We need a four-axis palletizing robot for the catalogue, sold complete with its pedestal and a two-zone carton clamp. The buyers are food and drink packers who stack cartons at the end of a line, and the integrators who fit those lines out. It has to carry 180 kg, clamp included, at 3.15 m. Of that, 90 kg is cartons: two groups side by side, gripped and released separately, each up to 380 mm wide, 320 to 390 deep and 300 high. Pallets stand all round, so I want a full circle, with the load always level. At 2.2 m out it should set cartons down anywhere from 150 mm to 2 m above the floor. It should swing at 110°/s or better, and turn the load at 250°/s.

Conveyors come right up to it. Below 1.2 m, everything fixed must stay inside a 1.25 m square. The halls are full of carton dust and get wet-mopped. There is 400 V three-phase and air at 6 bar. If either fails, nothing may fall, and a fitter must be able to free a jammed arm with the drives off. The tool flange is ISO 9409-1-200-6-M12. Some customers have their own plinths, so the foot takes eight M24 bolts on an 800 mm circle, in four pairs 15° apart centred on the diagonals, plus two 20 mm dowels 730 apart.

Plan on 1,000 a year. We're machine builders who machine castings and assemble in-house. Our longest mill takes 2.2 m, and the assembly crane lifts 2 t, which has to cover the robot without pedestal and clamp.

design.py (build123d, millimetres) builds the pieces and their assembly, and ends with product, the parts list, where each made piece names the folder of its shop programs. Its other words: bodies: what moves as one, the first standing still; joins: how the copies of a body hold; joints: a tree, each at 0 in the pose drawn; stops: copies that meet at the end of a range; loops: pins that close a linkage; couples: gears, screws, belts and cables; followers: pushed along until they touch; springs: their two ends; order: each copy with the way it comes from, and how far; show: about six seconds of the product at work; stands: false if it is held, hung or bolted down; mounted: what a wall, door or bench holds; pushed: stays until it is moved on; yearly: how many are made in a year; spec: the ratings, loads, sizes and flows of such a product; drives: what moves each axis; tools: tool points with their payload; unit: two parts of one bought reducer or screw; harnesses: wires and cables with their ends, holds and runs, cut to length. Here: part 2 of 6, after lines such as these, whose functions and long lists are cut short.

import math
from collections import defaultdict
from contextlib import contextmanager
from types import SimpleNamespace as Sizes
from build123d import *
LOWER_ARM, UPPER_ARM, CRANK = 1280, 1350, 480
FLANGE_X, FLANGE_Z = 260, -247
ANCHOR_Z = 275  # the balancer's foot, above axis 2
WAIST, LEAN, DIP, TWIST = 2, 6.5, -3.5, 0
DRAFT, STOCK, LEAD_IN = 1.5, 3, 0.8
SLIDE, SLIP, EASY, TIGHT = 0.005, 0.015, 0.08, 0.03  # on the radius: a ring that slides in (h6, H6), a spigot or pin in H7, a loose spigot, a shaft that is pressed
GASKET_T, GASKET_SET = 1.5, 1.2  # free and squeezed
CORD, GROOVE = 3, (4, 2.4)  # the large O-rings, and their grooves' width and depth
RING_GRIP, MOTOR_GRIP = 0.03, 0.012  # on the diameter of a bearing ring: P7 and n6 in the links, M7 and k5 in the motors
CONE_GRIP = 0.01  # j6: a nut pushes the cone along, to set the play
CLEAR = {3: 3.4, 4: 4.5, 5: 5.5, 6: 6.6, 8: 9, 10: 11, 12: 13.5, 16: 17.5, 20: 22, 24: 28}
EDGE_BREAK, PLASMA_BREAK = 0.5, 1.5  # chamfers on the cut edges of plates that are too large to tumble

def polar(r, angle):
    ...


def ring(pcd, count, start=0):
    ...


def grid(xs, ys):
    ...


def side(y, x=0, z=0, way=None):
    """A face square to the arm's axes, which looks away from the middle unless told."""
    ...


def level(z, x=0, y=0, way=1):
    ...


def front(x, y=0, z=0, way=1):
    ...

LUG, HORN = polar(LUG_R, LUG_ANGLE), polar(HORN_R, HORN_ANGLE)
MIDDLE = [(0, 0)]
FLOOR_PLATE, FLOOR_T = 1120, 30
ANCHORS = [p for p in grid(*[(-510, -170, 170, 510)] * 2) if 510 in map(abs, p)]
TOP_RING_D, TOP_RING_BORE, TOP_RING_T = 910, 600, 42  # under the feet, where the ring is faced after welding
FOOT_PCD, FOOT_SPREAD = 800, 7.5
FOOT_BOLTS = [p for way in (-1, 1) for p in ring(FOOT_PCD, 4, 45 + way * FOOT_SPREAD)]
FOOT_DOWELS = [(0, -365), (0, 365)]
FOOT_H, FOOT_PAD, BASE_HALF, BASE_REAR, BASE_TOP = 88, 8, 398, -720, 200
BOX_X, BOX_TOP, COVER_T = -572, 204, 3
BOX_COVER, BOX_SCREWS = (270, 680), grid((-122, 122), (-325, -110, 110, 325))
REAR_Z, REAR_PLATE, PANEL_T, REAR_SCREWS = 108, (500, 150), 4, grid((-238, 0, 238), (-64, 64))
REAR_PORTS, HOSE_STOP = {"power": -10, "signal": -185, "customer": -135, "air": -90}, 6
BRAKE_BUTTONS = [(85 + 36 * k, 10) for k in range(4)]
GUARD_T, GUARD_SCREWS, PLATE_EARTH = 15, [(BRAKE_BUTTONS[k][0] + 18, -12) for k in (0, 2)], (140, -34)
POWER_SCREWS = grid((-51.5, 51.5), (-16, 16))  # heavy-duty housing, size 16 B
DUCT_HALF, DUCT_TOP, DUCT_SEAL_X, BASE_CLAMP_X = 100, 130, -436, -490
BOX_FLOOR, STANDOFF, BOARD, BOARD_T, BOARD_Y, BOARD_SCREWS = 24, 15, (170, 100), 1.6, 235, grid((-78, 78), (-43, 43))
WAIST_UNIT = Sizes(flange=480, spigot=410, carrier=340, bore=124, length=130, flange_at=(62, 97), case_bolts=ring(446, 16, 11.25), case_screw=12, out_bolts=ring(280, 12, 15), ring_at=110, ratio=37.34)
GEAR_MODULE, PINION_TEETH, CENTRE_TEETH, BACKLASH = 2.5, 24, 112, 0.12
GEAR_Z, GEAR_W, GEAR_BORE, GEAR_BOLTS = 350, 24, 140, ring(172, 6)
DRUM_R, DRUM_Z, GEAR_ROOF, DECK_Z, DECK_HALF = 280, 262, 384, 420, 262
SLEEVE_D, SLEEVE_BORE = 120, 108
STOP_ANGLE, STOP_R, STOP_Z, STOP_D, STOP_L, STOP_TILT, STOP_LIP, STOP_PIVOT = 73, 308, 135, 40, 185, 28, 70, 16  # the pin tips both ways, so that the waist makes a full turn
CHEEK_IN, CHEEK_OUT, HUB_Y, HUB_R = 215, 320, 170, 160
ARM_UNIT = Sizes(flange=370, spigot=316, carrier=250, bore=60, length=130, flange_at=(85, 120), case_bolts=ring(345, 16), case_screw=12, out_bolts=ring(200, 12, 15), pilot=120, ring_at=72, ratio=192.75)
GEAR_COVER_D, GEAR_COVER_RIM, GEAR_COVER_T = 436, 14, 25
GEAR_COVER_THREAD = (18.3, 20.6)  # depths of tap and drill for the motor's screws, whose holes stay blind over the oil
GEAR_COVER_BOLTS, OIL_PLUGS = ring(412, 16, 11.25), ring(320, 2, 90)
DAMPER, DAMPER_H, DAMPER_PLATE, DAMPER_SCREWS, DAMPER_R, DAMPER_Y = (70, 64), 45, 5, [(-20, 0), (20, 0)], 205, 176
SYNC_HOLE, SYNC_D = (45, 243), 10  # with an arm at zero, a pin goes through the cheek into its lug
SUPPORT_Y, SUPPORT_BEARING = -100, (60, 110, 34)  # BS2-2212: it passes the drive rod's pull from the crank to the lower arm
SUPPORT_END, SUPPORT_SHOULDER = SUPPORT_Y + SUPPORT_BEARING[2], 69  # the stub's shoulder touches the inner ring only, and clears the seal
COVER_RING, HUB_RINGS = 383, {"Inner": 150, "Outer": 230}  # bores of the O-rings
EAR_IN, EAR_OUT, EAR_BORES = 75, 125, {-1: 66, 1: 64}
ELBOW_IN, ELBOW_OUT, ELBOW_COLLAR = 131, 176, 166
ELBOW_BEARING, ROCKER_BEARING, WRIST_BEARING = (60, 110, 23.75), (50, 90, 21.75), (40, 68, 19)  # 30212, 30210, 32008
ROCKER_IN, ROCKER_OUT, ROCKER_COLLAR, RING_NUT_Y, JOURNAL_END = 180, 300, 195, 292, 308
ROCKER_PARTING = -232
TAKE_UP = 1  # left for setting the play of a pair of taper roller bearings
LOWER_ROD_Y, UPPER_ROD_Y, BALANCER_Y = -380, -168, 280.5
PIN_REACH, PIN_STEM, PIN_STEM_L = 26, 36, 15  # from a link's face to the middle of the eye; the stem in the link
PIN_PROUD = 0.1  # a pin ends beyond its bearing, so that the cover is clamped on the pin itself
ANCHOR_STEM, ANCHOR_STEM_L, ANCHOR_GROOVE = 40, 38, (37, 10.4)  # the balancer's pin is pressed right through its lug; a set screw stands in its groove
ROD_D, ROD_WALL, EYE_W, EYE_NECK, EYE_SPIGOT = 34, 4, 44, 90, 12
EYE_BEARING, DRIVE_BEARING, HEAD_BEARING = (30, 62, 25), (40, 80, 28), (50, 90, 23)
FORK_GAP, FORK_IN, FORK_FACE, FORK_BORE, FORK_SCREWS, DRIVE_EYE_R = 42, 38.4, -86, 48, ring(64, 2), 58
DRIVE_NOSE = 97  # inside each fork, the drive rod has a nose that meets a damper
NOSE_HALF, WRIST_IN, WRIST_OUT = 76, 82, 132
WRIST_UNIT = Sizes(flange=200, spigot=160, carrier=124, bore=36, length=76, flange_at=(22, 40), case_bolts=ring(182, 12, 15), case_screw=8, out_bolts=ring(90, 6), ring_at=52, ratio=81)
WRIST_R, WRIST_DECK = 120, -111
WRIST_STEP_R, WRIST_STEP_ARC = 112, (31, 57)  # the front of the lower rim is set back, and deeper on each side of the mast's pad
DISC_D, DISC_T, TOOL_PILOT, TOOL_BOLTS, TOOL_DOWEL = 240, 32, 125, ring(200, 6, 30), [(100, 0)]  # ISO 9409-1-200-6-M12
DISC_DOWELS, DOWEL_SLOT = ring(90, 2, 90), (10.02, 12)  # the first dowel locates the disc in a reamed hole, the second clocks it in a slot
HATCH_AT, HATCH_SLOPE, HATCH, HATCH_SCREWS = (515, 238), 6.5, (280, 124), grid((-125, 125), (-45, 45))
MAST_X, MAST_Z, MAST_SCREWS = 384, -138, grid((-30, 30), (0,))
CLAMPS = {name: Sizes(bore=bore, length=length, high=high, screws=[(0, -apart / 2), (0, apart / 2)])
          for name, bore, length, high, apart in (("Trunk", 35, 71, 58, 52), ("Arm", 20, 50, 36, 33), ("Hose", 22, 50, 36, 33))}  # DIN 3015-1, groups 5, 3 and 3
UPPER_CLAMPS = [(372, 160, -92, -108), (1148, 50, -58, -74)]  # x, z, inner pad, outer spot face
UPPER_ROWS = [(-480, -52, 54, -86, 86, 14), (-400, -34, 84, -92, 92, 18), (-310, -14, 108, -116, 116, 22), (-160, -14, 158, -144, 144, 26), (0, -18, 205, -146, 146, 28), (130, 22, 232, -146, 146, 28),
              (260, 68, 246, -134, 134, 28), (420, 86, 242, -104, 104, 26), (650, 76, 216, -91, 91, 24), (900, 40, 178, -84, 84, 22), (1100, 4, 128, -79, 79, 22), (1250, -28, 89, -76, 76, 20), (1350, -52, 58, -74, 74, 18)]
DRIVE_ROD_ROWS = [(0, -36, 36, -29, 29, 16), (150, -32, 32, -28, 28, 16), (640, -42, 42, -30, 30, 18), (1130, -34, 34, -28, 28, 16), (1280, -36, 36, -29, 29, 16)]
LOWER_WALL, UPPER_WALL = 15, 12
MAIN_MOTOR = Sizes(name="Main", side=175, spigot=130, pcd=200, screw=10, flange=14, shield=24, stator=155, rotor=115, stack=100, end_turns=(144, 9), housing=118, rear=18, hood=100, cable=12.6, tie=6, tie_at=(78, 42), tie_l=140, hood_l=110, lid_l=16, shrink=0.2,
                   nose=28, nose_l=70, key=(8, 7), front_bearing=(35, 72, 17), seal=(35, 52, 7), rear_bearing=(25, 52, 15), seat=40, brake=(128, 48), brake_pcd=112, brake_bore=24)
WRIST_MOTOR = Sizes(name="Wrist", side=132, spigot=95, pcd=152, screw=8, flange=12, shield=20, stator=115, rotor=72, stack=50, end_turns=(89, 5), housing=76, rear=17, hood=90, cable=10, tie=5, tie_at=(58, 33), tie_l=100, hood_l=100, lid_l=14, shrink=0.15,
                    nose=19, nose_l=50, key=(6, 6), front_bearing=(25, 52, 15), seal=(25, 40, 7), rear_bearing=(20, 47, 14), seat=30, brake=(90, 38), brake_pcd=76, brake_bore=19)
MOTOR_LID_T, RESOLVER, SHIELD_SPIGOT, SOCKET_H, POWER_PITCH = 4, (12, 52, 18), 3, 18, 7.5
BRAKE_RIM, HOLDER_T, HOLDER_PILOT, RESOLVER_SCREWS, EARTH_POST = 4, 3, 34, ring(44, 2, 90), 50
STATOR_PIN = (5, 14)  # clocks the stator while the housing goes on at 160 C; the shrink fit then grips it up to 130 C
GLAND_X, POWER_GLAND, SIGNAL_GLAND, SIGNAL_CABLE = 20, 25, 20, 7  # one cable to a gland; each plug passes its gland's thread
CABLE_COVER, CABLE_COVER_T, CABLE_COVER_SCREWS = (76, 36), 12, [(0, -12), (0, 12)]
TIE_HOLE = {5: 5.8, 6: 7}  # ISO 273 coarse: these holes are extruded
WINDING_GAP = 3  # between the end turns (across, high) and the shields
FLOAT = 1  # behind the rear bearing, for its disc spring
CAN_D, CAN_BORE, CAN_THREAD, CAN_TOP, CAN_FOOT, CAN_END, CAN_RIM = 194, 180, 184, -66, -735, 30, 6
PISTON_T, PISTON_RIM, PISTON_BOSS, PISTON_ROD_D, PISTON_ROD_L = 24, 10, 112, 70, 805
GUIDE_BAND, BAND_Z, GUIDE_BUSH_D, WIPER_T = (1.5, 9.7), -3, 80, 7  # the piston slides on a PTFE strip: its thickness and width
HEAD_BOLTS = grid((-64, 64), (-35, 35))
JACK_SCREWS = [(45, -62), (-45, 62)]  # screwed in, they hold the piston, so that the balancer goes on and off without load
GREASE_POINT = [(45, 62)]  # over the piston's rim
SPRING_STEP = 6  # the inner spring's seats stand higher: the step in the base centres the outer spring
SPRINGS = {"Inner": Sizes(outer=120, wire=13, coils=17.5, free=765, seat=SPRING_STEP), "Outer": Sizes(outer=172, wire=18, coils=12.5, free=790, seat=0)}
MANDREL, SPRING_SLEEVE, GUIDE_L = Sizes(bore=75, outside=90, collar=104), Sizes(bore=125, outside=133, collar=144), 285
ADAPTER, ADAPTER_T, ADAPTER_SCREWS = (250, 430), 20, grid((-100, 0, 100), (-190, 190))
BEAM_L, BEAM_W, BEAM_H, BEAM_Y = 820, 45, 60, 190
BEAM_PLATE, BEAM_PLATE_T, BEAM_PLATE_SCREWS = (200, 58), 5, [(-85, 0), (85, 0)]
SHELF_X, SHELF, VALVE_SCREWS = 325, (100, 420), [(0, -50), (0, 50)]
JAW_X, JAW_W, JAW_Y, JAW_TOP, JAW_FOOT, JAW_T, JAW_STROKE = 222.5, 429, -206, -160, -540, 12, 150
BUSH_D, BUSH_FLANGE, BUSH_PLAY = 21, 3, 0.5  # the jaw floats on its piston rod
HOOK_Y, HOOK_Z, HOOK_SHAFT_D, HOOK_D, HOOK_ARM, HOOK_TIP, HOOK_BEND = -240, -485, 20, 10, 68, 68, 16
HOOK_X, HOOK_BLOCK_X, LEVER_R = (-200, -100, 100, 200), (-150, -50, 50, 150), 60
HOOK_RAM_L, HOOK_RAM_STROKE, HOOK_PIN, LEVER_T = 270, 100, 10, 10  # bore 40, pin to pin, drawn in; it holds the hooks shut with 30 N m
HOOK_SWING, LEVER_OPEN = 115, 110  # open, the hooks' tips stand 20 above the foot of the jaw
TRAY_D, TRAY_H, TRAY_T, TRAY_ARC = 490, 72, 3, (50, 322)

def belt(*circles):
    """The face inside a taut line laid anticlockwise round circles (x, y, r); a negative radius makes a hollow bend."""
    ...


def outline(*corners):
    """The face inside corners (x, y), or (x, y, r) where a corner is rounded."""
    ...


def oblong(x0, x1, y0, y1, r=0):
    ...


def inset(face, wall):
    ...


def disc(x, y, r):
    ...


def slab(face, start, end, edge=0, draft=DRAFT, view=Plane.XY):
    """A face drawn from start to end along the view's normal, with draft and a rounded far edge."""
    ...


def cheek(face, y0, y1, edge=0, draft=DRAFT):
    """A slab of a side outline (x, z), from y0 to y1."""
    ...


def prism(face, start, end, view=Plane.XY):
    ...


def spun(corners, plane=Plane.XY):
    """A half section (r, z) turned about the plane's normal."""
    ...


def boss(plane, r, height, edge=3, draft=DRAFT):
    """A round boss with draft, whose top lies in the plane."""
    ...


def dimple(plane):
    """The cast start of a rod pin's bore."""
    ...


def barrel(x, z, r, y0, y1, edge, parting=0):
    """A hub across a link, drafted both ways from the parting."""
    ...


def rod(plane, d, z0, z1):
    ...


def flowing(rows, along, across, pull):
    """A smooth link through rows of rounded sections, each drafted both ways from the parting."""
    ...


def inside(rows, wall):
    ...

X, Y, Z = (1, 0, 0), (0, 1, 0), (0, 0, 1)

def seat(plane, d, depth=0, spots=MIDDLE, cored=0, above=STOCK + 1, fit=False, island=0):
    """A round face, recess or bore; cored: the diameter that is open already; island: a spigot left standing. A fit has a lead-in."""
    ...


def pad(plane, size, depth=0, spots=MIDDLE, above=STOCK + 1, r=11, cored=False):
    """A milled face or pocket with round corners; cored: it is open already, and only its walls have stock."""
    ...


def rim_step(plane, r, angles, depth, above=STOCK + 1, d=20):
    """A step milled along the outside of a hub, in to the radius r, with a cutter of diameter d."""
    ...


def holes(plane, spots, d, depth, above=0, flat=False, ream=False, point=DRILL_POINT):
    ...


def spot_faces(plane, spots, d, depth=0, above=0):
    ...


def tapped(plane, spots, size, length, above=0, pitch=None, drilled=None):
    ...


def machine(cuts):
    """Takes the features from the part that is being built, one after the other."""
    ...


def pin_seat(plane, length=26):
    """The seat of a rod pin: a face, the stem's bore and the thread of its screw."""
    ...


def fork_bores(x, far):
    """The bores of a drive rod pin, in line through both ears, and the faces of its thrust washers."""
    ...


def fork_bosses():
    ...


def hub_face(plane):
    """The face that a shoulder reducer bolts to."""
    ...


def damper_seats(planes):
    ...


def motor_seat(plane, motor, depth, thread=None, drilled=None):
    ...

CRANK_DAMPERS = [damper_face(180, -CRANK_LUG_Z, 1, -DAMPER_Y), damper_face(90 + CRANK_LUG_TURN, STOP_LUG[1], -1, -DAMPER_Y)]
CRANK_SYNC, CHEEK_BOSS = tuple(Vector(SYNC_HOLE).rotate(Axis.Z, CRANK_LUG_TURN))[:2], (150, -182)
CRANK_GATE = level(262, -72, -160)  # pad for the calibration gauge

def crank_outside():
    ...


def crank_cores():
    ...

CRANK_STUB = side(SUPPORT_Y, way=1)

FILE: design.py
CRANK_CUTS = [
    seat(CRANK_GATE, 70, above=12), *hub_face(side(-HUB_Y)), *fork_bores(-CRANK, 70), *damper_seats(CRANK_DAMPERS), holes(side(-DAMPER_Y - DAMPER[1] / 2, *CRANK_SYNC), MIDDLE, SYNC_D, 20),
    seat(CRANK_STUB.offset(SUPPORT_BEARING[2]), 90, above=6), seat(CRANK_STUB, 104, above=SUPPORT_BEARING[2], island=SUPPORT_BEARING[0] + MOTOR_GRIP, fit=True),
    seat(CRANK_STUB, 104, 1, above=0, island=SUPPORT_SHOULDER),
]


def make_crank():
    with BuildPart() as part:
        add(crank_outside())
        add(crank_cores(), mode=Mode.SUBTRACT)
        machine(CRANK_CUTS)
    return part.part


def drive_rod_outside():
    with BuildPart() as part:
        add(flowing(DRIVE_ROD_ROWS, Z, X, Y))
        add([barrel(0, z, DRIVE_EYE_R, -35 - STOCK, 35 + STOCK, 6) for z in (0, LOWER_ARM)])
        add([cheek(outline((20, z - 48), (DRIVE_NOSE, z - 32, 6), (DRIVE_NOSE, z + 32, 6), (20, z + 48)), 0, way * 24, 3) for z in (0, LOWER_ARM) for way in (-1, 1)])
    return part.part


def drive_rod_cores():
    return Compound([rod(side(0, 0, z, 1), 62, -80, 80) for z in (0, LOWER_ARM)])


DRIVE_ROD_CUTS = [cut for z in (0, LOWER_ARM) for cut in (seat(side(-35, 0, z), 124, cored=62), seat(side(35, 0, z), 124, cored=62), seat(side(-35, 0, z), 72, 22, cored=62),
                                                          seat(side(35, 0, z), DRIVE_BEARING[1] - RING_GRIP, 35 + DRIVE_BEARING[2] / 2, cored=62, fit=True))]


def make_drive_rod():
    with BuildPart() as part:
        add(drive_rod_outside())
        add(drive_rod_cores(), mode=Mode.SUBTRACT)
        machine(DRIVE_ROD_CUTS)
    return part.part


# ================================================================ upper arm: the elbow at the origin, x along the arm
HATCH_FACE = Plane(Pos(HATCH_AT[0], 0, HATCH_AT[1]) * Rot(0, HATCH_SLOPE, 0))
CABLE_EXIT = (1235, 36)


def upper_arm_outside():
    with BuildPart() as part:
        add(flowing(UPPER_ROWS, X, Z, Y))
        add(barrel(0, 0, 96, -ELBOW_OUT - STOCK, ELBOW_OUT + STOCK, 10))
        add(barrel(-CRANK, 0, 63, FORK_FACE - 3, 3 - FORK_FACE, 10))
        add(barrel(UPPER_ARM, 0, 61, -NOSE_HALF - STOCK, NOSE_HALF + STOCK, 6))
        add(cheek(Pos(*UPPER_CLAMPS[1][:2]) * oblong(-16, 16, -34, 34, 12), -60, -82, 2))  # pad round the front clamp's screws
        rim = Pos(*HATCH_AT) * Rot(0, 0, -HATCH_SLOPE) * oblong(-HATCH[0] / 2 - 4, HATCH[0] / 2 + 4, -30, STOCK + 2, 6)
        add([cheek(rim, 0, way * (HATCH[1] / 2 + 2), 2) for way in (-1, 1)])
    return part.part


def upper_arm_cores():
    with BuildPart() as part:
        add(flowing(inside([*UPPER_ROWS[1:-1], (1285, -36, 79, -75, 75, 20)], UPPER_WALL), X, Z, Y))
        mouth = [(-385, 60, 20), (-170, ELBOW_IN - 1, 60), (200, ELBOW_IN - 1, 40), (330, 70, 30)]  # open below, where the lower arm swings
        add(prism(outline(*mouth, *[(x, -y, r) for x, y, r in mouth[::-1]]), -140, 140) & cheek(outline((-400, -140), (340, -140), (340, 120), (0, 110), (-400, 20)), -150, 150, draft=0))
        add(rod(side(0, way=1), 210, -ELBOW_IN, ELBOW_IN))
        for way in (-1, 1):
            add(rod(side(0, way=way), 176, ELBOW_IN, 150), mode=Mode.SUBTRACT)
        for x, z, y, _ in UPPER_CLAMPS:
            add(cheek(oblong(x - 20, x + 20, z - 32, z + 32, 8), y, -150, draft=0), mode=Mode.SUBTRACT)
        add(cheek(outline((-600, -120), (-300, -120), (-300, 20), (-420, 130), (-600, 130)), -FORK_GAP, FORK_GAP, draft=0).cut(*fork_bosses()))  # fork for the drive rod
        add(cheek(belt((468, 172, 28), (640, 152, 28)), -140, 140, draft=0))  # side windows
        add(cheek(Pos(*CABLE_EXIT) * Rot(0, 0, -13) * oblong(-42, 42, -26, 26, 22), 30, 120, draft=0))
        add(prism(oblong(-105, 105, -42, 42, 20), -40, 40, HATCH_FACE))
        add([rod(side(0, way=1), 72, -230, 230), rod(side(0, UPPER_ARM, way=1), 48, -130, 130)])
    return part.part


def elbow_cuts(way):
    face, floor = side(way * ELBOW_OUT), side(way * (ELBOW_COLLAR - ELBOW_BEARING[2]))
    nose, nose_floor = side(way * NOSE_HALF, UPPER_ARM), side(way * (NOSE_HALF - 10 - WRIST_BEARING[2]), UPPER_ARM)
    return [seat(face, 196, cored=72), seat(face, ELBOW_BEARING[1] - RING_GRIP, ELBOW_OUT - abs(floor.origin.Y), cored=72, fit=True), seat(floor, 98, 2, cored=72, above=0), seat(floor.offset(-2), 80, 11, cored=72, above=0, fit=True),
            seat(nose, 130, cored=48), seat(nose, WRIST_BEARING[1] - RING_GRIP, NOSE_HALF - abs(nose_floor.origin.Y), cored=48, fit=True), seat(nose_floor, 60, 3, cored=48, above=0)]


UPPER_CUTS = [
    *elbow_cuts(1), *elbow_cuts(-1), *fork_bores(-CRANK, 81),
    *[cut for x, z, inner, y in UPPER_CLAMPS for cut in (spot_faces(side(y, x, z), CLAMPS["Arm"].screws, 18, above=12), holes(side(y, x, z), CLAMPS["Arm"].screws, CLEAR[6], inner - y + 2))],
    pad(HATCH_FACE, (HATCH[0] + 24, HATCH[1] + 24), above=6), tapped(HATCH_FACE, HATCH_SCREWS, 6, 11),
]


def make_upper_arm():
    with BuildPart() as part:
        add(upper_arm_outside())
        add(upper_arm_cores(), mode=Mode.SUBTRACT)
        machine(UPPER_CUTS)
    return part.part


# ================================================================ rocker: the elbow at the origin
ROCKER_REAR, ROCKER_FRONT = side(LOWER_ROD_Y + PIN_REACH, *LUG), side(UPPER_ROD_Y - PIN_REACH, *HORN, way=1)
ROCKER_SIDE = belt((0, 0, 82), (*HORN, 48), (30, 862, -600), (-190, 10, 236), (*LUG, 40))
ROCKER_SLOPE = Plane((0, -290, 0), z_dir=(0.115, -1, 0))


def rocker_outside():
    with BuildPart() as part:
        wedge = cheek(ROCKER_SIDE, ROCKER_PARTING, -370, draft=3).split(ROCKER_SLOPE, Keep.BOTTOM)  # thickest at the rear pin
        add(wedge.fillet(14, wedge.faces().filter_by(GeomType.PLANE).sort_by(SortBy.AREA)[-2].edges()))
        add(cheek(ROCKER_SIDE, ROCKER_PARTING, ROCKER_FRONT.origin.Y - 3, 12))
        add(barrel(0, 0, 66, -ROCKER_OUT - STOCK, STOCK - ROCKER_IN, 4, ROCKER_PARTING))
        add(boss(ROCKER_REAR.offset(STOCK), 29, 50))
        add(boss(ROCKER_FRONT.offset(STOCK), 32, 20))
        add([dimple(ROCKER_REAR), dimple(ROCKER_FRONT)], mode=Mode.SUBTRACT)
        add(cheek(oblong(-92, -8, 180, 226, 18), -320, -284, 5, 12), mode=Mode.SUBTRACT)  # lifting recess
    return part.part


def rocker_cores():
    """The bore, and ribbed pockets on the inner side"""
    with BuildPart() as part:
        add(cheek(inset(ROCKER_SIDE, 17), -170, -340, draft=0).split(ROCKER_SLOPE.offset(-22), Keep.BOTTOM))
        add([rod(side(0, way=-1), 136, 150, 350), rod(ROCKER_FRONT, 70, -90, 40), *[Rot(0, -angle, 0) * cheek(oblong(0, 300, -7, 7), -150, -350, draft=0) for angle in (68, 128)]], mode=Mode.SUBTRACT)
        add([rod(side(0, way=-1), 72, 140, 350), rod(side(0, way=-1), 98, 226, 261)])
    return part.part


ROCKER_CUTS = [
    seat(side(-ROCKER_IN, way=1), 140, cored=72), seat(side(-ROCKER_IN, way=1), ROCKER_BEARING[1] - RING_GRIP, ROCKER_COLLAR + ROCKER_BEARING[2] - ROCKER_IN, cored=72, fit=True), seat(side(-ROCKER_IN, way=1), 80, 62, cored=72), *pin_seat(ROCKER_FRONT),
    seat(side(-ROCKER_OUT), 136, cored=72), seat(side(-ROCKER_OUT), ROCKER_BEARING[1] - RING_GRIP, ROCKER_OUT - RING_NUT_Y + ROCKER_BEARING[2], cored=72, fit=True), seat(side(-ROCKER_OUT), 80, 62, cored=72), *pin_seat(ROCKER_REAR, 31),
    spot_faces(side(-238, *HORN), MIDDLE, 44, above=20),
]


def make_rocker():
    with BuildPart() as part:
        add(rocker_outside())
        add(rocker_cores(), mode=Mode.SUBTRACT)
        machine(ROCKER_CUTS)
    return part.part


# ================================================================ wrist housing: its pivot at the origin
HORN_FACE = side(UPPER_ROD_Y + PIN_REACH, *HORN)
WRIST_FOOT = level(FLANGE_Z + DISC_T + WRIST_UNIT.flange_at[1], FLANGE_X, way=-1)
WRIST_PLUG = side(WRIST_OUT, FLANGE_X, -134)
WRIST_CLAMP = side(WRIST_OUT, 178, -62)
WRIST_LOCK = level(56, 0, -(WRIST_IN + WRIST_OUT) / 2)


def wrist_outside():
    horn = belt((0, 0, 56), (165, -90, 56), (285, -70, 76), (*HORN, 54), (98, 46, -26))
    arm = belt((0, 0, 56), (165, -90, 56), (300, -112, 40), (200, -55, 40))
    with BuildPart() as part:
        add(cheek(horn, 0, -WRIST_OUT - 2, 12))
        add(cheek(arm, 0, WRIST_OUT + 2, 12))
        add(cheek(outline((150, -112, 22), (312, -112, 40), (350, 195, 14), (280, 205, 14), (165, 0, 60)), -150, -WRIST_OUT + 8, 3, 20), mode=Mode.SUBTRACT)  # recess in the horn
        drafted = prism(outline((0, -STOCK - 3), (130, 0.5 - STOCK), (130, 76), (0, 79.5), (-130, 76), (-130, 0.5 - STOCK)), -130, 130, Plane.YZ)
        add(Pos(FLANGE_X, 0, WRIST_FOOT.origin.Z) * (spun([(0, -8), (WRIST_R, -8), (WRIST_R, 81, 10), (0, 81)]) & drafted))
        add([boss(HORN_FACE.offset(STOCK), 46, 24), boss(WRIST_PLUG.offset(STOCK), 21, 50, 2)])
        add([cheek(oblong(340, MAST_X + STOCK + 1, MAST_Z - 24, MAST_Z + 24, 6), 0, way * 48, 3) for way in (-1, 1)])
    return part.part


def wrist_cores():
    with BuildPart() as part:
        add(cheek(outline((-100, -200), (128, -200), (128, WRIST_DECK + STOCK, 12), (450, WRIST_DECK + STOCK), (450, 400), (-100, 400)), -WRIST_IN, WRIST_IN, draft=0))
        add(prism(outline((-70, -80), (-WRIST_IN, -80), (-104, 160, 200), (-104, 400), (-70, 400)), 128, 450, Plane.YZ))  # the horn thins toward its tip
        add(spun([(0, -40), (76, -40), (76, 40, 4), (WRIST_MOTOR.spigot / 2 - 5, 44), (WRIST_MOTOR.spigot / 2 - 5, 90), (0, 90)], level(WRIST_FOOT.origin.Z, FLANGE_X)))
    return part.part


WRIST_CUTS = [
    seat(WRIST_FOOT, 2 * WRIST_R + 6, cored=152, above=7), seat(WRIST_FOOT, WRIST_UNIT.spigot, 38, cored=144, fit=True), tapped(WRIST_FOOT, WRIST_UNIT.case_bolts, 8, 20),
    rim_step(WRIST_FOOT, WRIST_STEP_R, (-WRIST_STEP_ARC[1], WRIST_STEP_ARC[1]), 10), *[rim_step(WRIST_FOOT, WRIST_STEP_R, sorted(way * a for a in WRIST_STEP_ARC), 33) for way in (-1, 1)],
    *[cut for way in (-1, 1) for cut in (seat(side(way * WRIST_OUT), 92), seat(side(way * WRIST_OUT), 50, 52, fit=True))], seat(HORN_FACE, 100), *pin_seat(HORN_FACE)[1:],
    spot_faces(WRIST_PLUG, MIDDLE, 30, above=4), tapped(WRIST_PLUG, MIDDLE, 20, 16, pitch=1.5), holes(WRIST_PLUG, MIDDLE, 10, 92),
    seat(WRIST_CLAMP, 64), tapped(WRIST_CLAMP, CLAMPS["Arm"].screws, 6, 14),
    pad(level(WRIST_DECK, FLANGE_X), (WRIST_MOTOR.side + 4,) * 2), *motor_seat(level(WRIST_DECK, FLANGE_X), WRIST_MOTOR, 8),
    pad(front(MAST_X, 0, MAST_Z), (120, 70), above=6), tapped(front(MAST_X, 0, MAST_Z), MAST_SCREWS, 8, 14),
]
WRIST_DRILLED = [tapped(WRIST_LOCK, MIDDLE, 10, 34), holes(side(-WRIST_R, FLANGE_X, WRIST_FOOT.origin.Z + 6), MIDDLE, 5, 2)]  # the shaft's set screw; zero mark of axis 4


def make_wrist_housing():
    with BuildPart() as part:
        add(wrist_outside())
        add(wrist_cores(), mode=Mode.SUBTRACT)
        machine(WRIST_CUTS + WRIST_DRILLED)
    return part.part


# ================================================================ smaller castings
def gear_cover_outside():
    rim = GEAR_COVER_D / 2
    return spun([(0, 0), (172, 0, 3), (176, -5 - STOCK), (190, -5 - STOCK), (193, -STOCK), (rim - 0.2, -STOCK), (rim, 0), (rim - 1, GEAR_COVER_RIM + 2, 4), (140, GEAR_COVER_RIM + 4, 20), (122, GEAR_COVER_T + STOCK, 6), (0, GEAR_COVER_T + STOCK)])


def gear_cover_cores():
    return rod(Plane.XY, MAIN_MOTOR.spigot - 10, -30, 60)


UNDER = level(0, way=-1)
GEAR_COVER_CUTS = [
    seat(UNDER.offset(5), 384, cored=340), seat(UNDER, GEAR_COVER_D + 24, above=9, island=ARM_UNIT.flange + 2 - 2 * SLIP, fit=True),
    seat(UNDER, COVER_RING + CORD + GROOVE[0], GROOVE[1], above=0, island=COVER_RING + CORD - GROOVE[0]), holes(UNDER, GEAR_COVER_BOLTS, CLEAR[10], 20),
    seat(level(GEAR_COVER_T), 270, cored=120), *motor_seat(level(GEAR_COVER_T), MAIN_MOTOR, GEAR_COVER_T + 1, *GEAR_COVER_THREAD),
    spot_faces(level(GEAR_COVER_RIM), GEAR_COVER_BOLTS, 26, above=4), spot_faces(level(GEAR_COVER_RIM), OIL_PLUGS, 30, above=6), tapped(level(GEAR_COVER_RIM), OIL_PLUGS, 20, 18, pitch=1.5),
]


def make_gear_cover():
    with BuildPart() as part:
        add(gear_cover_outside())
        add(gear_cover_cores(), mode=Mode.SUBTRACT)
        machine(GEAR_COVER_CUTS)
    return part.part


def eye_outside(r):
    half = EYE_W / 2 + 2
    with BuildPart() as part:
        add(spun([(0, -half), (r - 1, -half, 7), (r, 0), (r - 1, half, 7), (0, half)]))
        add(spun([(0, 25), (21.5, 25), (20.5, r + 8, 60), (ROD_D / 2 + 0.5, EYE_NECK - 12, 60), (ROD_D / 2, EYE_NECK + EYE_SPIGOT + 2), (0, EYE_NECK + EYE_SPIGOT + 3)], front(0)))
    return part.part


def eye_cores():
    return rod(Plane.XY, 46, -50, 50)


def eye_cuts(r):
    top = level(EYE_W / 2)
    return [seat(level(-EYE_W / 2, way=-1), 2 * r + 4, cored=46), seat(top, 2 * r + 4, cored=46), seat(top, 54, EYE_W + 0.5, cored=46), seat(top, EYE_BEARING[1] - RING_GRIP, (EYE_W + EYE_BEARING[2]) / 2, cored=54, fit=True),
            seat(front(EYE_NECK + EYE_SPIGOT), 44), seat(front(EYE_NECK), 70, above=EYE_SPIGOT + 1, island=ROD_D - 2 * ROD_WALL - 0.3)]


def make_eye(r):
    with BuildPart() as part:
        add(eye_outside(r))
        add(eye_cores(), mode=Mode.SUBTRACT)
        machine(eye_cuts(r))
    return part.part


HEAD_FACE = side(ROCKER_OUT - BALANCER_Y)


def balancer_head_outside():
    web = belt((0, 0, 62), (-66, -48, 12), (66, -48, 12))
    with BuildPart() as part:
        for way in (-1, 1):
            add(cheek(web, 0, way * 22, 5))
            add(cheek(oblong(-80, 80, CAN_TOP - STOCK - 1, CAN_TOP + 20, 5), 0, way * 49, 2))
    return part.part


def balancer_head_cores():
    return rod(side(0, way=1), 72, -50, 50)


HEAD_CUTS = [pad(level(CAN_TOP, way=-1), (184, 120), above=5), holes(level(CAN_TOP, way=-1), HEAD_BOLTS, CLEAR[12], 22), spot_faces(level(CAN_TOP + 17), HEAD_BOLTS, 22, above=4),
             seat(HEAD_FACE, 112, cored=72, above=32), seat(HEAD_FACE, 80, 70, cored=0), seat(HEAD_FACE, HEAD_BEARING[1] - RING_GRIP, HEAD_FACE.origin.Y + HEAD_BEARING[2] / 2, cored=80, fit=True)]


def make_balancer_head():
    with BuildPart() as part:
        add(balancer_head_outside())
        add(balancer_head_cores(), mode=Mode.SUBTRACT)
        machine(HEAD_CUTS)
    return part.part


# ================================================================ turned pieces
def half_section(*corners):
    """Corners (r, z), or (r, z, c) with a chamfer."""
    points = []
    for k, corner in enumerate(corners):
        here = Vector(*corner[:2])
        ends = [here + (Vector(*corners[j % len(corners)][:2]) - here).normalized() * corner[2] for j in (k - 1, k + 1)] if len(corner) > 2 else [here]
        points += [(round(p.X, 4), round(p.Y, 4)) for p in ends]
    return points


def thread(d, pitch, z0, z1, male=True):
    return {"male": male, "d": d, "pitch": pitch, "from": [0, 0, z0], "to": [0, 0, z1]}


def turning(*corners, threads=(), axial=(), cuts=()):
    """A piece for the lathe: its half section, its threads, the holes on its axis, and what the mill does after."""
    return Sizes(section=half_section(*corners), threads=list(threads), axial=list(axial), cuts=list(cuts))


def turned(piece):
    with BuildPart() as part:
        revolve(Plane.XZ * outline(*piece.section), Axis.Z)
        machine(piece.axial + piece.cuts)
    return part.part


def bush(bore, outside, z0, z1, mouth=0.5):
    return turning((bore / 2, z0, mouth), (outside / 2, z0, 0.8), (outside / 2, z1, 0.8), (bore / 2, z1, mouth))


CABLE_SLEEVE = turning((SLEEVE_BORE / 2, 160, 2), (SLEEVE_D / 2 - EASY, 160, 1), (SLEEVE_D / 2 - EASY, BASE_TOP - 6), (65.5, BASE_TOP - 6), (65.5, BASE_TOP), (SLEEVE_D / 2, BASE_TOP),
                       (SLEEVE_D / 2, DECK_Z + 12, 1.5), (SLEEVE_BORE / 2, DECK_Z + 12, 2))
STOP_PIN = turning((0, -24), (STOP_D / 2, -24, 4), (STOP_D / 2, STOP_L, 3), (0, STOP_L), cuts=[holes(side(STOP_D / 2), MIDDLE, STOP_PIVOT + 0.5, STOP_D + 1)])
ELBOW_SEAT, ROCKER_SEAT, WRIST_SEAT = ((sizes[0] + CONE_GRIP) / 2 for sizes in (ELBOW_BEARING, ROCKER_BEARING, WRIST_BEARING))


def elbow_shaft_half(way):
    """From the middle outward: the seat in the ear, with a collar on the right, then the two bearing seats, each with its thread."""
    ear = EAR_BORES[way] / 2 + TIGHT
    collar = [(ear, EAR_OUT), (37, EAR_OUT), (37, EAR_OUT + 4, 0.5), (ELBOW_SEAT, EAR_OUT + 4, 1.5)] if way < 0 else [(ear, EAR_OUT), (31.3, EAR_OUT + 0.7), (30.4, EAR_OUT + 3), (ELBOW_SEAT, EAR_OUT + 3.6)]
    step = [(EAR_BORES[1] / 2 + TIGHT, EAR_IN - 1), (ear, EAR_IN)] if way < 0 else []
    corners = [*step, *collar, (ELBOW_SEAT, ELBOW_COLLAR - 4), (30, ELBOW_COLLAR - 3), (30, ROCKER_COLLAR, 1),
               (ROCKER_SEAT, ROCKER_COLLAR, 0.8), (ROCKER_SEAT, RING_NUT_Y - 4), (25, RING_NUT_Y - 3), (25, JOURNAL_END, 1), (0, JOURNAL_END)]
    return [(r, way * z, *chamfer) for r, z, *chamfer in corners][::way]


ELBOW_SHAFT = turning(*elbow_shaft_half(-1), *elbow_shaft_half(1), threads=[thread(d, 1.5, way * z0, way * z1) for way in (-1, 1) for d, z0, z1 in ((50, JOURNAL_END, RING_NUT_Y - 2), (60, ROCKER_COLLAR, ELBOW_COLLAR - 2))])
NUT_L = ROCKER_COLLAR - ELBOW_COLLAR - TAKE_UP
SETTING_NUT = turning((30, 0), (35, 0, 1), (35, NUT_L, 1), (30, NUT_L), threads=[thread(60, 1.5, NUT_L, 0, False)], cuts=[pad(level(NUT_L), (84, 9), 2.5, above=0, r=4.4)])  # two seals run on it; slots for its key
ELBOW_CAP = turning((40, -7), (45 + TIGHT, -7, 0.8), (45 + TIGHT, 0), (52, 0), (52, 38, 6), (0, 38), (0, 35), (40, 35, 3))
JOURNAL_SPACER = bush(50.1, 62, ROCKER_COLLAR, RING_NUT_Y - HEAD_BEARING[2], 1)
PIN_COLLAR = PIN_REACH - EYE_BEARING[2] / 2
PIN_TOP = PIN_COLLAR + EYE_BEARING[2] + PIN_PROUD
PIN_SEAT_R = (EYE_BEARING[0] + MOTOR_GRIP) / 2  # k5
PIN_HEAD = [(24, 0), (24, PIN_COLLAR, 5), (PIN_SEAT_R, PIN_COLLAR), (PIN_SEAT_R, PIN_TOP, 0.8), (0, PIN_TOP)]
ROD_PIN = turning((0, -PIN_STEM_L), (PIN_STEM / 2 - SLIP, -PIN_STEM_L, 0.8), (PIN_STEM / 2 - SLIP, 0), *PIN_HEAD, axial=[holes(level(PIN_TOP), MIDDLE, 13, 55)])
ANCHOR_R, GROOVE_SIDES = ANCHOR_STEM / 2 + TIGHT, [(way * ANCHOR_GROOVE[1] - ANCHOR_STEM_L) / 2 for way in (-1, 1)]
ANCHOR_PIN = turning((0, -ANCHOR_STEM_L), (ANCHOR_R, -ANCHOR_STEM_L, 0.8), (ANCHOR_R, GROOVE_SIDES[0]), *[(ANCHOR_GROOVE[0] / 2, z) for z in GROOVE_SIDES], (ANCHOR_R, GROOVE_SIDES[1]), (ANCHOR_R, 0),
                     *PIN_HEAD, axial=[tapped(level(PIN_TOP), MIDDLE, 12, 24)])
PIN_COVER = turning((6.5, 0), (19, 0, 0.5), (19, 10.5), (36, 10.5), (36, 17.5, 2), (22, 17.5), (22, 20.5, 1), (10.5, 20.5, 0.5), (10.5, 4.5), (6.5, 4.5),
                    cuts=[holes(level(17.5), ring(58, 2), 5, 3)])  # a pin spanner holds it while its screw is tightened
FORK_SEAT = FORK_FACE + 6
FORK_PIN = turning((0, FORK_FACE), (39, FORK_FACE, 1), (39, FORK_SEAT), (FORK_BORE / 2 - SLIP, FORK_SEAT), (FORK_BORE / 2 - SLIP, -DRIVE_BEARING[2] / 2, 0.5), (20, -DRIVE_BEARING[2] / 2), (20, 58, 1), (0, 58),
                   axial=[tapped(level(58), MIDDLE, 8, 18), tapped(level(FORK_FACE, way=-1), MIDDLE, 20, 24)], cuts=[holes(level(FORK_FACE, way=-1), FORK_SCREWS, CLEAR[6], 7)])
FORK_END = 70
FORK_SLEEVE = turning((20.02, DRIVE_BEARING[2] / 2, 0.5), (FORK_BORE / 2 - SLIP, DRIVE_BEARING[2] / 2, 0.5), (FORK_BORE / 2 - SLIP, FORK_END, 1), (8, FORK_END), (8, FORK_END - 5), (4.5, FORK_END - 5), (4.5, 59), (20.02, 59))
WRIST_COLLAR, WRIST_TAIL = NOSE_HALF - 10, 35

WRIST_SHAFT = turning((0, -WRIST_OUT - 10), (43, -WRIST_OUT - 10, 2), (43, -WRIST_OUT), (25 + TIGHT, -WRIST_OUT), (25 + TIGHT, -WRIST_COLLAR, 0.8), (WRIST_SEAT, -WRIST_COLLAR), (WRIST_SEAT, WRIST_COLLAR - 1, 1),
                      (WRIST_TAIL / 2, WRIST_COLLAR - 1), (WRIST_TAIL / 2, WRIST_OUT + 15, 1), (0, WRIST_OUT + 15), threads=[thread(WRIST_TAIL, 1.5, WRIST_OUT + 15, WRIST_OUT - 4)])
WRIST_SLEEVE = bush(WRIST_TAIL + 0.04, 50 - 2 * SLIP, WRIST_COLLAR, WRIST_OUT + TAKE_UP)
TURNING_DISC = turning((20, 8, 0.8), (TOOL_PILOT / 2, 8), (TOOL_PILOT / 2, 0, 0.8), (DISC_D / 2, 0, 1.5), (DISC_D / 2, 56, 3), (103, 56), (103, DISC_T), (20, DISC_T, 0.8),
                       cuts=[spot_faces(UNDER.offset(-8), WRIST_UNIT.out_bolts, 20, 13), holes(UNDER.offset(-21), WRIST_UNIT.out_bolts, CLEAR[12], 12),
                             holes(level(DISC_T), DISC_DOWELS[:1], 10, 26, ream=True), pad(level(DISC_T), DOWEL_SLOT, 16, DISC_DOWELS[1:], above=0, r=5),
                             tapped(UNDER, TOOL_BOLTS, 12, 20), holes(UNDER, TOOL_DOWEL, 12, 14, ream=True), holes(side(-DISC_D / 2, 0, 48), MIDDLE, 5, 2)])  # the last is the zero mark
CENTRING_RING = bush(112, TOOL_PILOT - 2 * EASY, -8, 7.8)
BUSH_L = JAW_T + BUSH_PLAY
ROD_BUSH = turning((8.1, 0, 0.5), (BUSH_D / 2, 0, 0.5), (BUSH_D / 2, BUSH_L), (16, BUSH_L), (16, BUSH_L + BUSH_FLANGE, 0.5), (8.1, BUSH_L + BUSH_FLANGE))
RESOLVER_HOLDER = turning((15, -4), (HOLDER_PILOT / 2 - SLIDE, -4, 0.5), (HOLDER_PILOT / 2 - SLIDE, 0), (30, 0, 0.5), (30, 11, 0.5), (RESOLVER[1] / 2 + SLIDE, 11, 0.5), (RESOLVER[1] / 2 + SLIDE, HOLDER_T), (15, HOLDER_T),
                          cuts=[holes(level(HOLDER_T), RESOLVER_SCREWS, CLEAR[3], HOLDER_T + 1)])  # centres the resolver in the brake, as the rear shield centres the brake
CAN_LOW, CAN_HIGH = CAN_FOOT + CAN_RIM, CAN_TOP - CAN_RIM
CAN = turning((CAN_THREAD / 2, CAN_LOW), (CAN_D / 2, CAN_LOW, 0.5), (CAN_D / 2, CAN_HIGH, 0.5), (CAN_THREAD / 2, CAN_HIGH), (CAN_THREAD / 2, CAN_HIGH - 26), (91, CAN_HIGH - 26), (91, CAN_HIGH - 30), (CAN_BORE / 2, CAN_HIGH - 31),
              (CAN_BORE / 2, CAN_LOW + 31), (91, CAN_LOW + 30), (91, CAN_LOW + 26), (CAN_THREAD / 2, CAN_LOW + 26),
              threads=[thread(CAN_THREAD, 2, CAN_HIGH, CAN_HIGH - 26, False), thread(CAN_THREAD, 2, CAN_LOW, CAN_LOW + 26, False)])
CAN_PLUG = [(CAN_D / 2, 0, 2), (CAN_D / 2, CAN_RIM), (90.4, CAN_RIM), (90.4, CAN_RIM + 5), (CAN_THREAD / 2, CAN_RIM + 5), (CAN_THREAD / 2, CAN_END, 1.5)]
CAN_PLUG_THREAD = [thread(CAN_THREAD, 2, CAN_END, CAN_RIM + 4)]
CAN_LID = turning((0, 0), *CAN_PLUG, (PISTON_BOSS / 2 + 4, CAN_END, 1), (PISTON_BOSS / 2 + 4, CAN_END - PISTON_T + PISTON_RIM), (0, CAN_END - PISTON_T + PISTON_RIM), threads=CAN_PLUG_THREAD,
                  cuts=[tapped(UNDER, HEAD_BOLTS, 12, 22), tapped(UNDER, JACK_SCREWS, 12, CAN_END + 4), tapped(UNDER, GREASE_POINT, 6, 10), holes(UNDER, GREASE_POINT, 4, CAN_END + 1)])
STEP_R = SPRINGS["Outer"].outer / 2 - SPRINGS["Outer"].wire - 0.5
CAN_BASE = turning((GUIDE_BUSH_D / 2, -WIPER_T - 1, 0.8), (50, -WIPER_T - 1, 2), (50, 0), *CAN_PLUG, (STEP_R, CAN_END), (STEP_R, CAN_END + SPRING_STEP, 1),
                   (MANDREL.collar / 2 + 0.2, CAN_END + SPRING_STEP, 0.5), (MANDREL.collar / 2 + 0.2, CAN_END), (GUIDE_BUSH_D / 2, CAN_END, 0.8), threads=CAN_PLUG_THREAD,
                   cuts=[holes(UNDER, ring(130, 2), 10, 12), holes(UNDER, ring(126, 1, 90), 4, CAN_END + SPRING_STEP + 1)])  # for the pin spanner; breather; the boss holds the wiper
PISTON_R, BAND_R, BAND_TOP = CAN_BORE / 2 - 0.5, CAN_BORE / 2 - GUIDE_BAND[0], BAND_Z + GUIDE_BAND[1] + 0.1
PISTON = turning((18, 0), (SPRING_SLEEVE.collar / 2 + 0.2, 0), (SPRING_SLEEVE.collar / 2 + 0.2, -SPRING_STEP, 0.5), (PISTON_R, -SPRING_STEP, 0.5), (PISTON_R, BAND_Z), (BAND_R, BAND_Z), (BAND_R, BAND_TOP), (PISTON_R, BAND_TOP),
                 (PISTON_R, PISTON_RIM, 1), (PISTON_BOSS / 2, PISTON_RIM), (PISTON_BOSS / 2, PISTON_T, 1), (18, PISTON_T), threads=[thread(36, 2, 0, PISTON_T, False)],
                 cuts=[holes(level(PISTON_T), ring(82, 4), 8, PISTON_T + 1)])  # the air passes here, and the pin spanner grips


def spring_guide(size):
    collar = SPRING_STEP - 0.2
    return turning((size.bore / 2, 0), (size.collar / 2, 0, 0.5), (size.collar / 2, collar), (size.outside / 2, collar), (size.outside / 2, GUIDE_L - 10), (size.outside / 2 - 1.5, GUIDE_L),
                   (size.bore / 2 + 1.5, GUIDE_L), (size.bore / 2, GUIDE_L - 10))


BALANCER_L = math.hypot(polar(LOWER_ARM, 90 - LEAN)[0], polar(LOWER_ARM, 90 - LEAN)[1] - ANCHOR_Z)
PISTON_Z, SPRING_SEAT = EYE_NECK + PISTON_ROD_L - BALANCER_L, CAN_FOOT + CAN_END
SPRING_L = PISTON_Z - SPRING_SEAT - SPRING_STEP
PISTON_ROD = turning((0, 0), (PISTON_ROD_D / 2, 0, 2), (PISTON_ROD_D / 2, PISTON_ROD_L, 1.5), (16.4, PISTON_ROD_L), (16.4, PISTON_ROD_L + 5), (18, PISTON_ROD_L + 5), (18, PISTON_ROD_L + PISTON_T, 1.5), (0, PISTON_ROD_L + PISTON_T),
                     threads=[thread(36, 2, PISTON_ROD_L + PISTON_T, PISTON_ROD_L + 4)], axial=[holes(UNDER, MIDDLE, ROD_D - 2 * ROD_WALL, EYE_SPIGOT + 2)])


def teeth(count):
    """The outline of an involute wheel, with a tooth on +x."""
    pitch_r = GEAR_MODULE * count / 2
    base_r, root_r, tip_r = pitch_r * math.cos(math.radians(20)), pitch_r - 1.25 * GEAR_MODULE, pitch_r + GEAR_MODULE
    involute = lambda r: math.degrees(math.tan(math.acos(base_r / r)) - math.acos(base_r / r))
    half = lambda r: 90 / count - math.degrees(BACKLASH / 2 / pitch_r) + involute(pitch_r) - involute(max(r, base_r))
    flank, edges = (max(base_r, root_r), pitch_r, tip_r), []
    for k in range(count):
        at, step = 360 * k / count, 360 / count
        for way in (-1, 1):
            edges.append(Edge.make_three_point_arc(*[polar(r, at + way * half(r)) for r in flank]))
            edges += [Edge.make_line(*[polar(r, at + way * half(r)) for r in (root_r, base_r)])] if root_r < base_r else []
        edges.append(Edge.make_three_point_arc(*[polar(tip_r, at + way * half(tip_r)) for way in (-1, 0, 1)]))
        edges.append(Edge.make_three_point_arc(*[polar(root_r, at + a) for a in (half(root_r), step / 2, step - half(root_r))]))
    return Face(Wire(edges))


def keyway(motor, z0, z1):
    """The slot in a hub for a DIN 6885 key, on +x."""
    return prism(oblong(0, motor.nose / 2 + motor.key[1] - key_depth(motor) + 0.3, -motor.key[0] / 2, motor.key[0] / 2), z0, z1)


def key_depth(motor):
    return motor.key[1] / 2 + 0.5


GEAR_SEAT = BASE_TOP + WAIST_UNIT.length
GEAR_TIP, PINION_TIP = (GEAR_MODULE * (count + 2) / 2 for count in (CENTRE_TEETH, PINION_TEETH))
CENTRE_GEAR = turning((GEAR_BORE / 2, GEAR_SEAT, 0.8), (100, GEAR_SEAT, 1), (100, GEAR_Z), (GEAR_TIP, GEAR_Z), (GEAR_TIP, GEAR_Z + GEAR_W), (GEAR_BORE / 2, GEAR_Z + GEAR_W, 0.8),
                      cuts=[spot_faces(level(GEAR_Z + GEAR_W), GEAR_BOLTS, 18, 11), holes(level(GEAR_Z + GEAR_W - 11), GEAR_BOLTS, CLEAR[10], 33.5, flat=True)])
PINION_END = -MAIN_MOTOR.nose_l - 1
PINION = turning((14, PINION_END, 0.5), (PINION_TIP, PINION_END), (PINION_TIP, PINION_END + GEAR_W + 2), (23, PINION_END + GEAR_W + 2), (23, -12, 1), (14, -12, 0.5))


def make_gear(blank, count):
    with BuildPart() as part:
        add(turned(blank))
        extrude(teeth(count), 400, both=True, mode=Mode.INTERSECT)
        if blank is PINION:
            add(keyway(MAIN_MOTOR, -80, 0), mode=Mode.SUBTRACT)
    return part.part


# ================================================================ servo motors: the flange at z = 0, the shaft toward -z, the cables toward -y
def stations(m):
    """Heights along a motor."""
    rear = m.shield + m.housing
    brake = rear + m.rear + SHIELD_SPIGOT
    resolver = brake + m.brake[1] + HOLDER_T
    return Sizes(rotor=m.shield + (m.housing - m.stack) / 2, rear=rear, hood=rear + m.rear, brake=brake, rim=brake + BRAKE_RIM, holder=brake + m.brake[1], resolver=resolver, socket=resolver + RESOLVER[2],
                 gland=resolver + RESOLVER[2] + SOCKET_H / 2, lid=rear + m.rear + m.hood, lead=m.stator / 2 - 8.5, earth=polar(m.stator / 2 - 7, 35))


def ties(m, turned_round=False):
    spots = grid((-m.tie_at[0], m.tie_at[0]), (-m.tie_at[1], m.tie_at[1]))
    return [p[::-1] for p in spots] if turned_round else spots


def fluted(m):
    """A motor's outline: a square whose corners are hollowed for the flange screws."""
    half, flute = m.side / 2, m.pcd / 2 / math.sqrt(2) - m.screw - 2
    quarter = [(half, flute - 6, 5), (flute, flute, m.screw + 5), (flute - 6, half, 5)]
    return outline(*[(x * c - y * s, x * s + y * c, r) for c, s in ((1, 0), (0, 1), (-1, 0), (0, -1)) for x, y, r in quarter])


def winding_room(m, face):
    """The groove that a shield has where the end turns of a long stator reach into it."""
    across, high = m.end_turns
    depth = high + WINDING_GAP + SHIELD_SPIGOT - (m.housing - m.stack) / 2
    return [seat(face, across + 2 * WINDING_GAP, depth, above=0, island=m.rotor)] if depth > 0 else []


def front_shield(m):
    corner, top = m.side * 0.7, m.shield + SHIELD_SPIGOT
    floor, race = top - m.front_bearing[2], (m.front_bearing[1] - MOTOR_GRIP) / 2
    return turning((m.seal[1] / 2, -6, 0.8), (m.spigot / 2 - SLIP, -6, 0.8), (m.spigot / 2 - SLIP, -4.4), (m.spigot / 2 - 1.6, -4.4), (m.spigot / 2 - 1.6, -1.7), (m.spigot / 2 - SLIP, -1.7), (m.spigot / 2 - SLIP, 0), (corner, 0), (corner, m.shield),
                   ((m.stator - m.shrink) / 2 - SLIP, m.shield), ((m.stator - m.shrink) / 2 - SLIP, top, 0.5), (race, top, 0.5), (race, floor), (m.front_bearing[1] / 2 - 4, floor), (m.front_bearing[1] / 2 - 4, floor - 2),
                   (m.seal[0] / 2 + 2, floor - 2), (m.seal[0] / 2 + 2, 1), (m.seal[1] / 2, 1),
                   cuts=[holes(UNDER, ring(m.pcd, 4, 45), CLEAR[m.screw], m.flange + 1), tapped(level(m.shield), ties(m, True), m.tie, 14), *winding_room(m, level(top))])


def front_shield_outside(m):
    with BuildPart() as part:
        add(slab(oblong(-m.side / 2, m.side / 2, -m.side / 2, m.side / 2, 14), -2, m.flange, 1))
        add(slab(fluted(m).scale(0.99), 0, m.shield + 2))
        add([boss(level(m.shield + SHIELD_SPIGOT + 2), m.stator / 2 + 2, 6, 1), boss(level(-8, way=-1), m.spigot / 2 + 2, 7, 1)])
    return part.part


def rear_shield(m):
    at, corner = stations(m), m.side * 0.7
    low, pilot = at.rear - SHIELD_SPIGOT, (m.stator - m.shrink) / 2 - SLIP
    floor, relief, throat = low + m.rear_bearing[2] + FLOAT, m.rear_bearing[1] / 2 - 4, m.rear_bearing[0] / 2 + 2.5
    return turning((m.rear_bearing[1] / 2, low, 0.5), (pilot, low, 0.5), (pilot, at.rear), (corner, at.rear), (corner, at.hood), (m.stator / 2 - 1.3, at.hood), (m.stator / 2 - 1.3, at.rim, 0.5),
                   (m.brake[0] / 2 + SLIDE, at.rim, 0.5), (m.brake[0] / 2 + SLIDE, at.brake), (relief, at.brake), (relief, at.brake - 1), (throat, at.brake - 1), (throat, floor), (m.rear_bearing[1] / 2, floor),
                   cuts=[spot_faces(level(at.hood), ties(m, True), 1.8 * m.tie, m.tie + 1, above=4), holes(level(at.hood - m.tie - 1), ties(m, True), CLEAR[m.tie], m.rear - m.tie), tapped(level(at.hood), ties(m), m.tie, m.rear + 2),
                         tapped(level(at.brake), ring(m.brake_pcd, 3, 30), m.tie, 14), holes(level(at.rim), [(0, at.lead)], 11, at.rim - low + 0.5, flat=True), tapped(level(at.rim), [at.earth], 4, 10),
                         *winding_room(m, level(low, way=-1))])


def rear_shield_outside(m):
    at = stations(m)
    with BuildPart() as part:
        add(slab(fluted(m), at.rear - 2, at.hood + 2))
        add([boss(level(at.rim + 2), m.stator / 2 + 2, 10, 1), boss(level(at.rear - SHIELD_SPIGOT - 2, way=-1), m.stator / 2 + 2, 4, 1)])
    return part.part


def make_shield(casting, piece):
    with BuildPart() as part:
        add(casting)
        revolve(Plane.XZ * outline(*piece.section), Axis.Z, mode=Mode.INTERSECT)
        machine(piece.cuts)
    return part.part


def motor_profile(m, turned_round):
    """The extrusion of housing and hood."""
    with BuildSketch() as sketch:
        add(fluted(m))
        Circle(m.stator / 2 - 1, mode=Mode.SUBTRACT)
        with Locations(*ties(m, turned_round)):
            Circle(TIE_HOLE[m.tie] / 2, mode=Mode.SUBTRACT)
    return sketch.face()


def stator_pin_face(m):
    return side(-m.side / 2, 0, m.shield + m.housing / 2)


def motor_housing(m):
    """The stator goes in from the rear, against a shoulder."""
    at, bore, lip = stations(m), (m.stator - m.shrink) / 2, m.stator / 2 - 1
    return turning((bore, m.shield, 0.5), (m.side * 0.65, m.shield), (m.side * 0.65, at.rear), (bore, at.rear, 0.5), (bore, at.rotor), (lip, at.rotor), (lip, m.shield + 5), (bore, m.shield + 5),
                   cuts=[holes(stator_pin_face(m), MIDDLE, *STATOR_PIN, ream=True, point=118)])


def make_motor_housing(m):
    return make_shield(prism(motor_profile(m, True), 0, 200), motor_housing(m))


def gland_face(m):
    return side(-m.side / 2, 0, stations(m).gland)


def hood_cuts(m):
    """The hood's own screws lie sunk under the lid's gasket; the lid has short screws beside them."""
    top = level(stations(m).lid)
    return [spot_faces(top, ties(m), 1.8 * m.tie, m.tie + 1), tapped(top, ties(m, True), m.tie, m.lid_l - 3.5),
            holes(gland_face(m), [(-GLAND_X, 0), (GLAND_X, 0)], 24, 27), tapped(gland_face(m), CABLE_COVER_SCREWS, 4, 13)]


def make_motor_hood(m):
    with BuildPart() as part:
        extrude(level(stations(m).hood) * motor_profile(m, False), m.hood)
        machine(hood_cuts(m))
    return part.part


def motor_shaft(m):
    at, tip, (journal, tail) = stations(m), RESOLVER[0] / 2 - SLIP, ((sizes[0] + MOTOR_GRIP) / 2 for sizes in (m.front_bearing, m.rear_bearing))
    collar, shoulder = m.shield + SHIELD_SPIGOT, at.rear - SHIELD_SPIGOT
    slots = [pad(front(r, 0, z), (m.key[0] - 0.02, length), key_depth(m), above=0, r=m.key[0] / 2 - 0.02) for r, z, length in shaft_keys(m)]  # P9
    return turning((0, -m.nose_l), (m.nose / 2 - 0.005, -m.nose_l, 0.8), (m.nose / 2 - 0.005, -12), (journal, -12, 1), (journal, collar), (m.seat / 2 + 2, collar), (m.seat / 2 + 2, at.rotor), (m.seat / 2, at.rotor),
                   (m.seat / 2, shoulder, m.seat / 2 - tail - 3), (tail, shoulder), (tail, at.brake), (m.brake_bore / 2 - 0.005, at.brake), (m.brake_bore / 2 - 0.005, at.resolver, 0.5), (tip, at.resolver),
                   (tip, at.socket - 2, 0.5), (0, at.socket - 2), axial=[tapped(level(-m.nose_l, way=-1), MIDDLE, m.screw - 2, 20)], cuts=slots)


def shaft_keys(m):
    """Radius, height and length of the keys for the pinion and the brake."""
    return [(m.nose / 2, -m.nose_l / 2 - 6, 25), (m.brake_bore / 2, stations(m).brake + 18, 25)]


# ================================================================ plates and bent sheet
def pierced(face, *patterns):
    """A face with patterns (spots, d) of round holes, or (spots, face) of other openings."""
    with BuildSketch() as sketch:
        add(face)
        for spots, opening in patterns:
            with Locations(*spots):
                add(opening if isinstance(opening, Face) else disc(0, 0, opening / 2), mode=Mode.SUBTRACT)
    return sketch.face()


def centred(size, r=0):
    return oblong(-size[0] / 2, size[0] / 2, -size[1] / 2, size[1] / 2, r)


def plate(face, t, cuts=(), breaks=(0, 0), vents=()):
    """breaks: the chamfers round the outline, below and on top; vents: the holes that are chamfered on top too."""
    mouths = [wire for wire in face.inner_wires() if any((wire.bounding_box().center() - Vector(spot)).length < 1 for spot in vents)]
    sides = (level(0, way=-1), [face.outer_wire()]), (level(t), [Pos(0, 0, t) * wire for wire in (*mouths, face.outer_wire())])
    return Sizes(face=face, t=t, cuts=list(cuts), breaks=[Sizes(kind="edge", plane=plane, wires=wires, depth=size) for (plane, wires), size in zip(sides, breaks) if size])


def make_plate(piece):
    with BuildPart() as part:
        extrude(piece.face, piece.t, Z)
        for broken in piece.breaks:
            face = part.faces().sort_by(Axis((0, 0, 0), broken.plane.z_dir))[-1]
            chamfer([edge for edge in face.edges() if any(wire.distance_to(edge @ 0.5) < 0.01 for wire in broken.wires)], broken.depth)
        machine(piece.cuts)
    return part.part


FLOOR = plate(pierced(centred((FLOOR_PLATE,) * 2, 20), (MIDDLE, TOP_RING_BORE)), FLOOR_T, [holes(level(FLOOR_T), ANCHORS, CLEAR[20], FLOOR_T + 1)], (0, PLASMA_BREAK))
TOP_RING = plate(pierced(disc(0, 0, TOP_RING_D / 2), (MIDDLE, TOP_RING_BORE)), TOP_RING_T + STOCK,
                 [pad(level(TOP_RING_T), (204, 204), spots=ring(FOOT_PCD - 10, 4, 45), above=STOCK, r=60), tapped(level(TOP_RING_T), FOOT_BOLTS, 24, TOP_RING_T + 6), holes(level(TOP_RING_T), FOOT_DOWELS, 20, TOP_RING_T + 2, STOCK, ream=True)],
                 (PLASMA_BREAK, STOCK + EDGE_BREAK))
BOX_LID = plate(pierced(centred(BOX_COVER, 12), (BOX_SCREWS, CLEAR[6])), COVER_T, breaks=(0, EDGE_BREAK))
BOX_GASKET = plate(pierced(centred(BOX_COVER, 12), (BOX_SCREWS, CLEAR[6]), (MIDDLE, centred((212, 610), 20))), GASKET_T)
PANEL_GASKET = plate(pierced(centred(REAR_PLATE, 8), (REAR_SCREWS, CLEAR[6]), (MIDDLE, centred((444, 100), 15))), GASKET_T)
DUCT_SEAL = plate(pierced(oblong(-DUCT_HALF - 1, DUCT_HALF + 1, -1, DUCT_TOP - BOX_FLOOR + 1, 21), ([(0, CLAMPS["Trunk"].high / 2)], CLAMPS["Trunk"].bore), (MIDDLE, centred((1, 30)))), 10)  # the bulkhead round the harness, slit to go on
CONNECTOR_PLATE = plate(pierced(centred(REAR_PLATE, 8), (REAR_SCREWS, CLEAR[6]), (BRAKE_BUTTONS, 16.2), ([(REAR_PORTS[port], 0) for port in ("signal", "customer", "air")], 20.2), ([(REAR_PORTS["power"], 0)], centred((86, 36), 2))),
                        PANEL_T, [tapped(level(PANEL_T, REAR_PORTS["power"]), POWER_SCREWS, 4, 6), tapped(level(PANEL_T), GUARD_SCREWS, 4, 6), tapped(level(PANEL_T), [PLATE_EARTH], 6, 7)], (EDGE_BREAK, EDGE_BREAK))
HATCH_COVER = plate(pierced(centred(HATCH, 14), (HATCH_SCREWS, CLEAR[6])), COVER_T)
ADAPTER_PLATE = plate(pierced(centred(ADAPTER, 15), (MIDDLE, 110)), ADAPTER_T, [seat(level(ADAPTER_T), TOOL_PILOT, 8, cored=110, above=0, fit=True), spot_faces(level(ADAPTER_T), TOOL_BOLTS, CLEAR[12], ADAPTER_T + 0.5),
                                                                              holes(level(ADAPTER_T), TOOL_DOWEL, 12, 12, ream=True), holes(level(ADAPTER_T), ADAPTER_SCREWS, CLEAR[8], ADAPTER_T + 0.5)])
TRAY_CLAMP = polar(205, 20)
TRAY_FLOOR = plate(pierced(disc(0, 0, TRAY_D / 2 + 5), (MIDDLE, DISC_D + 6), (ADAPTER_SCREWS, CLEAR[8])), TRAY_T, [tapped(level(TRAY_T), [polar(205 + y, 20) for _, y in CLAMPS["Hose"].screws], 6, TRAY_T + 3)],
                   (EDGE_BREAK, EDGE_BREAK))
BEAM_COVER = plate(pierced(centred(BEAM_PLATE, 4), (BEAM_PLATE_SCREWS, CLEAR[6])), BEAM_PLATE_T)
VALVE_SHELF = plate(pierced(centred(SHELF, 8), ([(0, -BEAM_Y), (0, BEAM_Y)], CLEAR[8]), (VALVE_SCREWS, CLEAR[6])), COVER_T, breaks=(EDGE_BREAK, EDGE_BREAK))
LEVER_PIN, LEVER_SHUT = (Vector(0, HOOK_Y, HOOK_Z) + Vector(0, *polar(LEVER_R, LEVER_OPEN + swing)) for swing in (0, HOOK_SWING))
HOOK_RAM_Z = round(LEVER_PIN.Z + HOOK_RAM_L, 1)
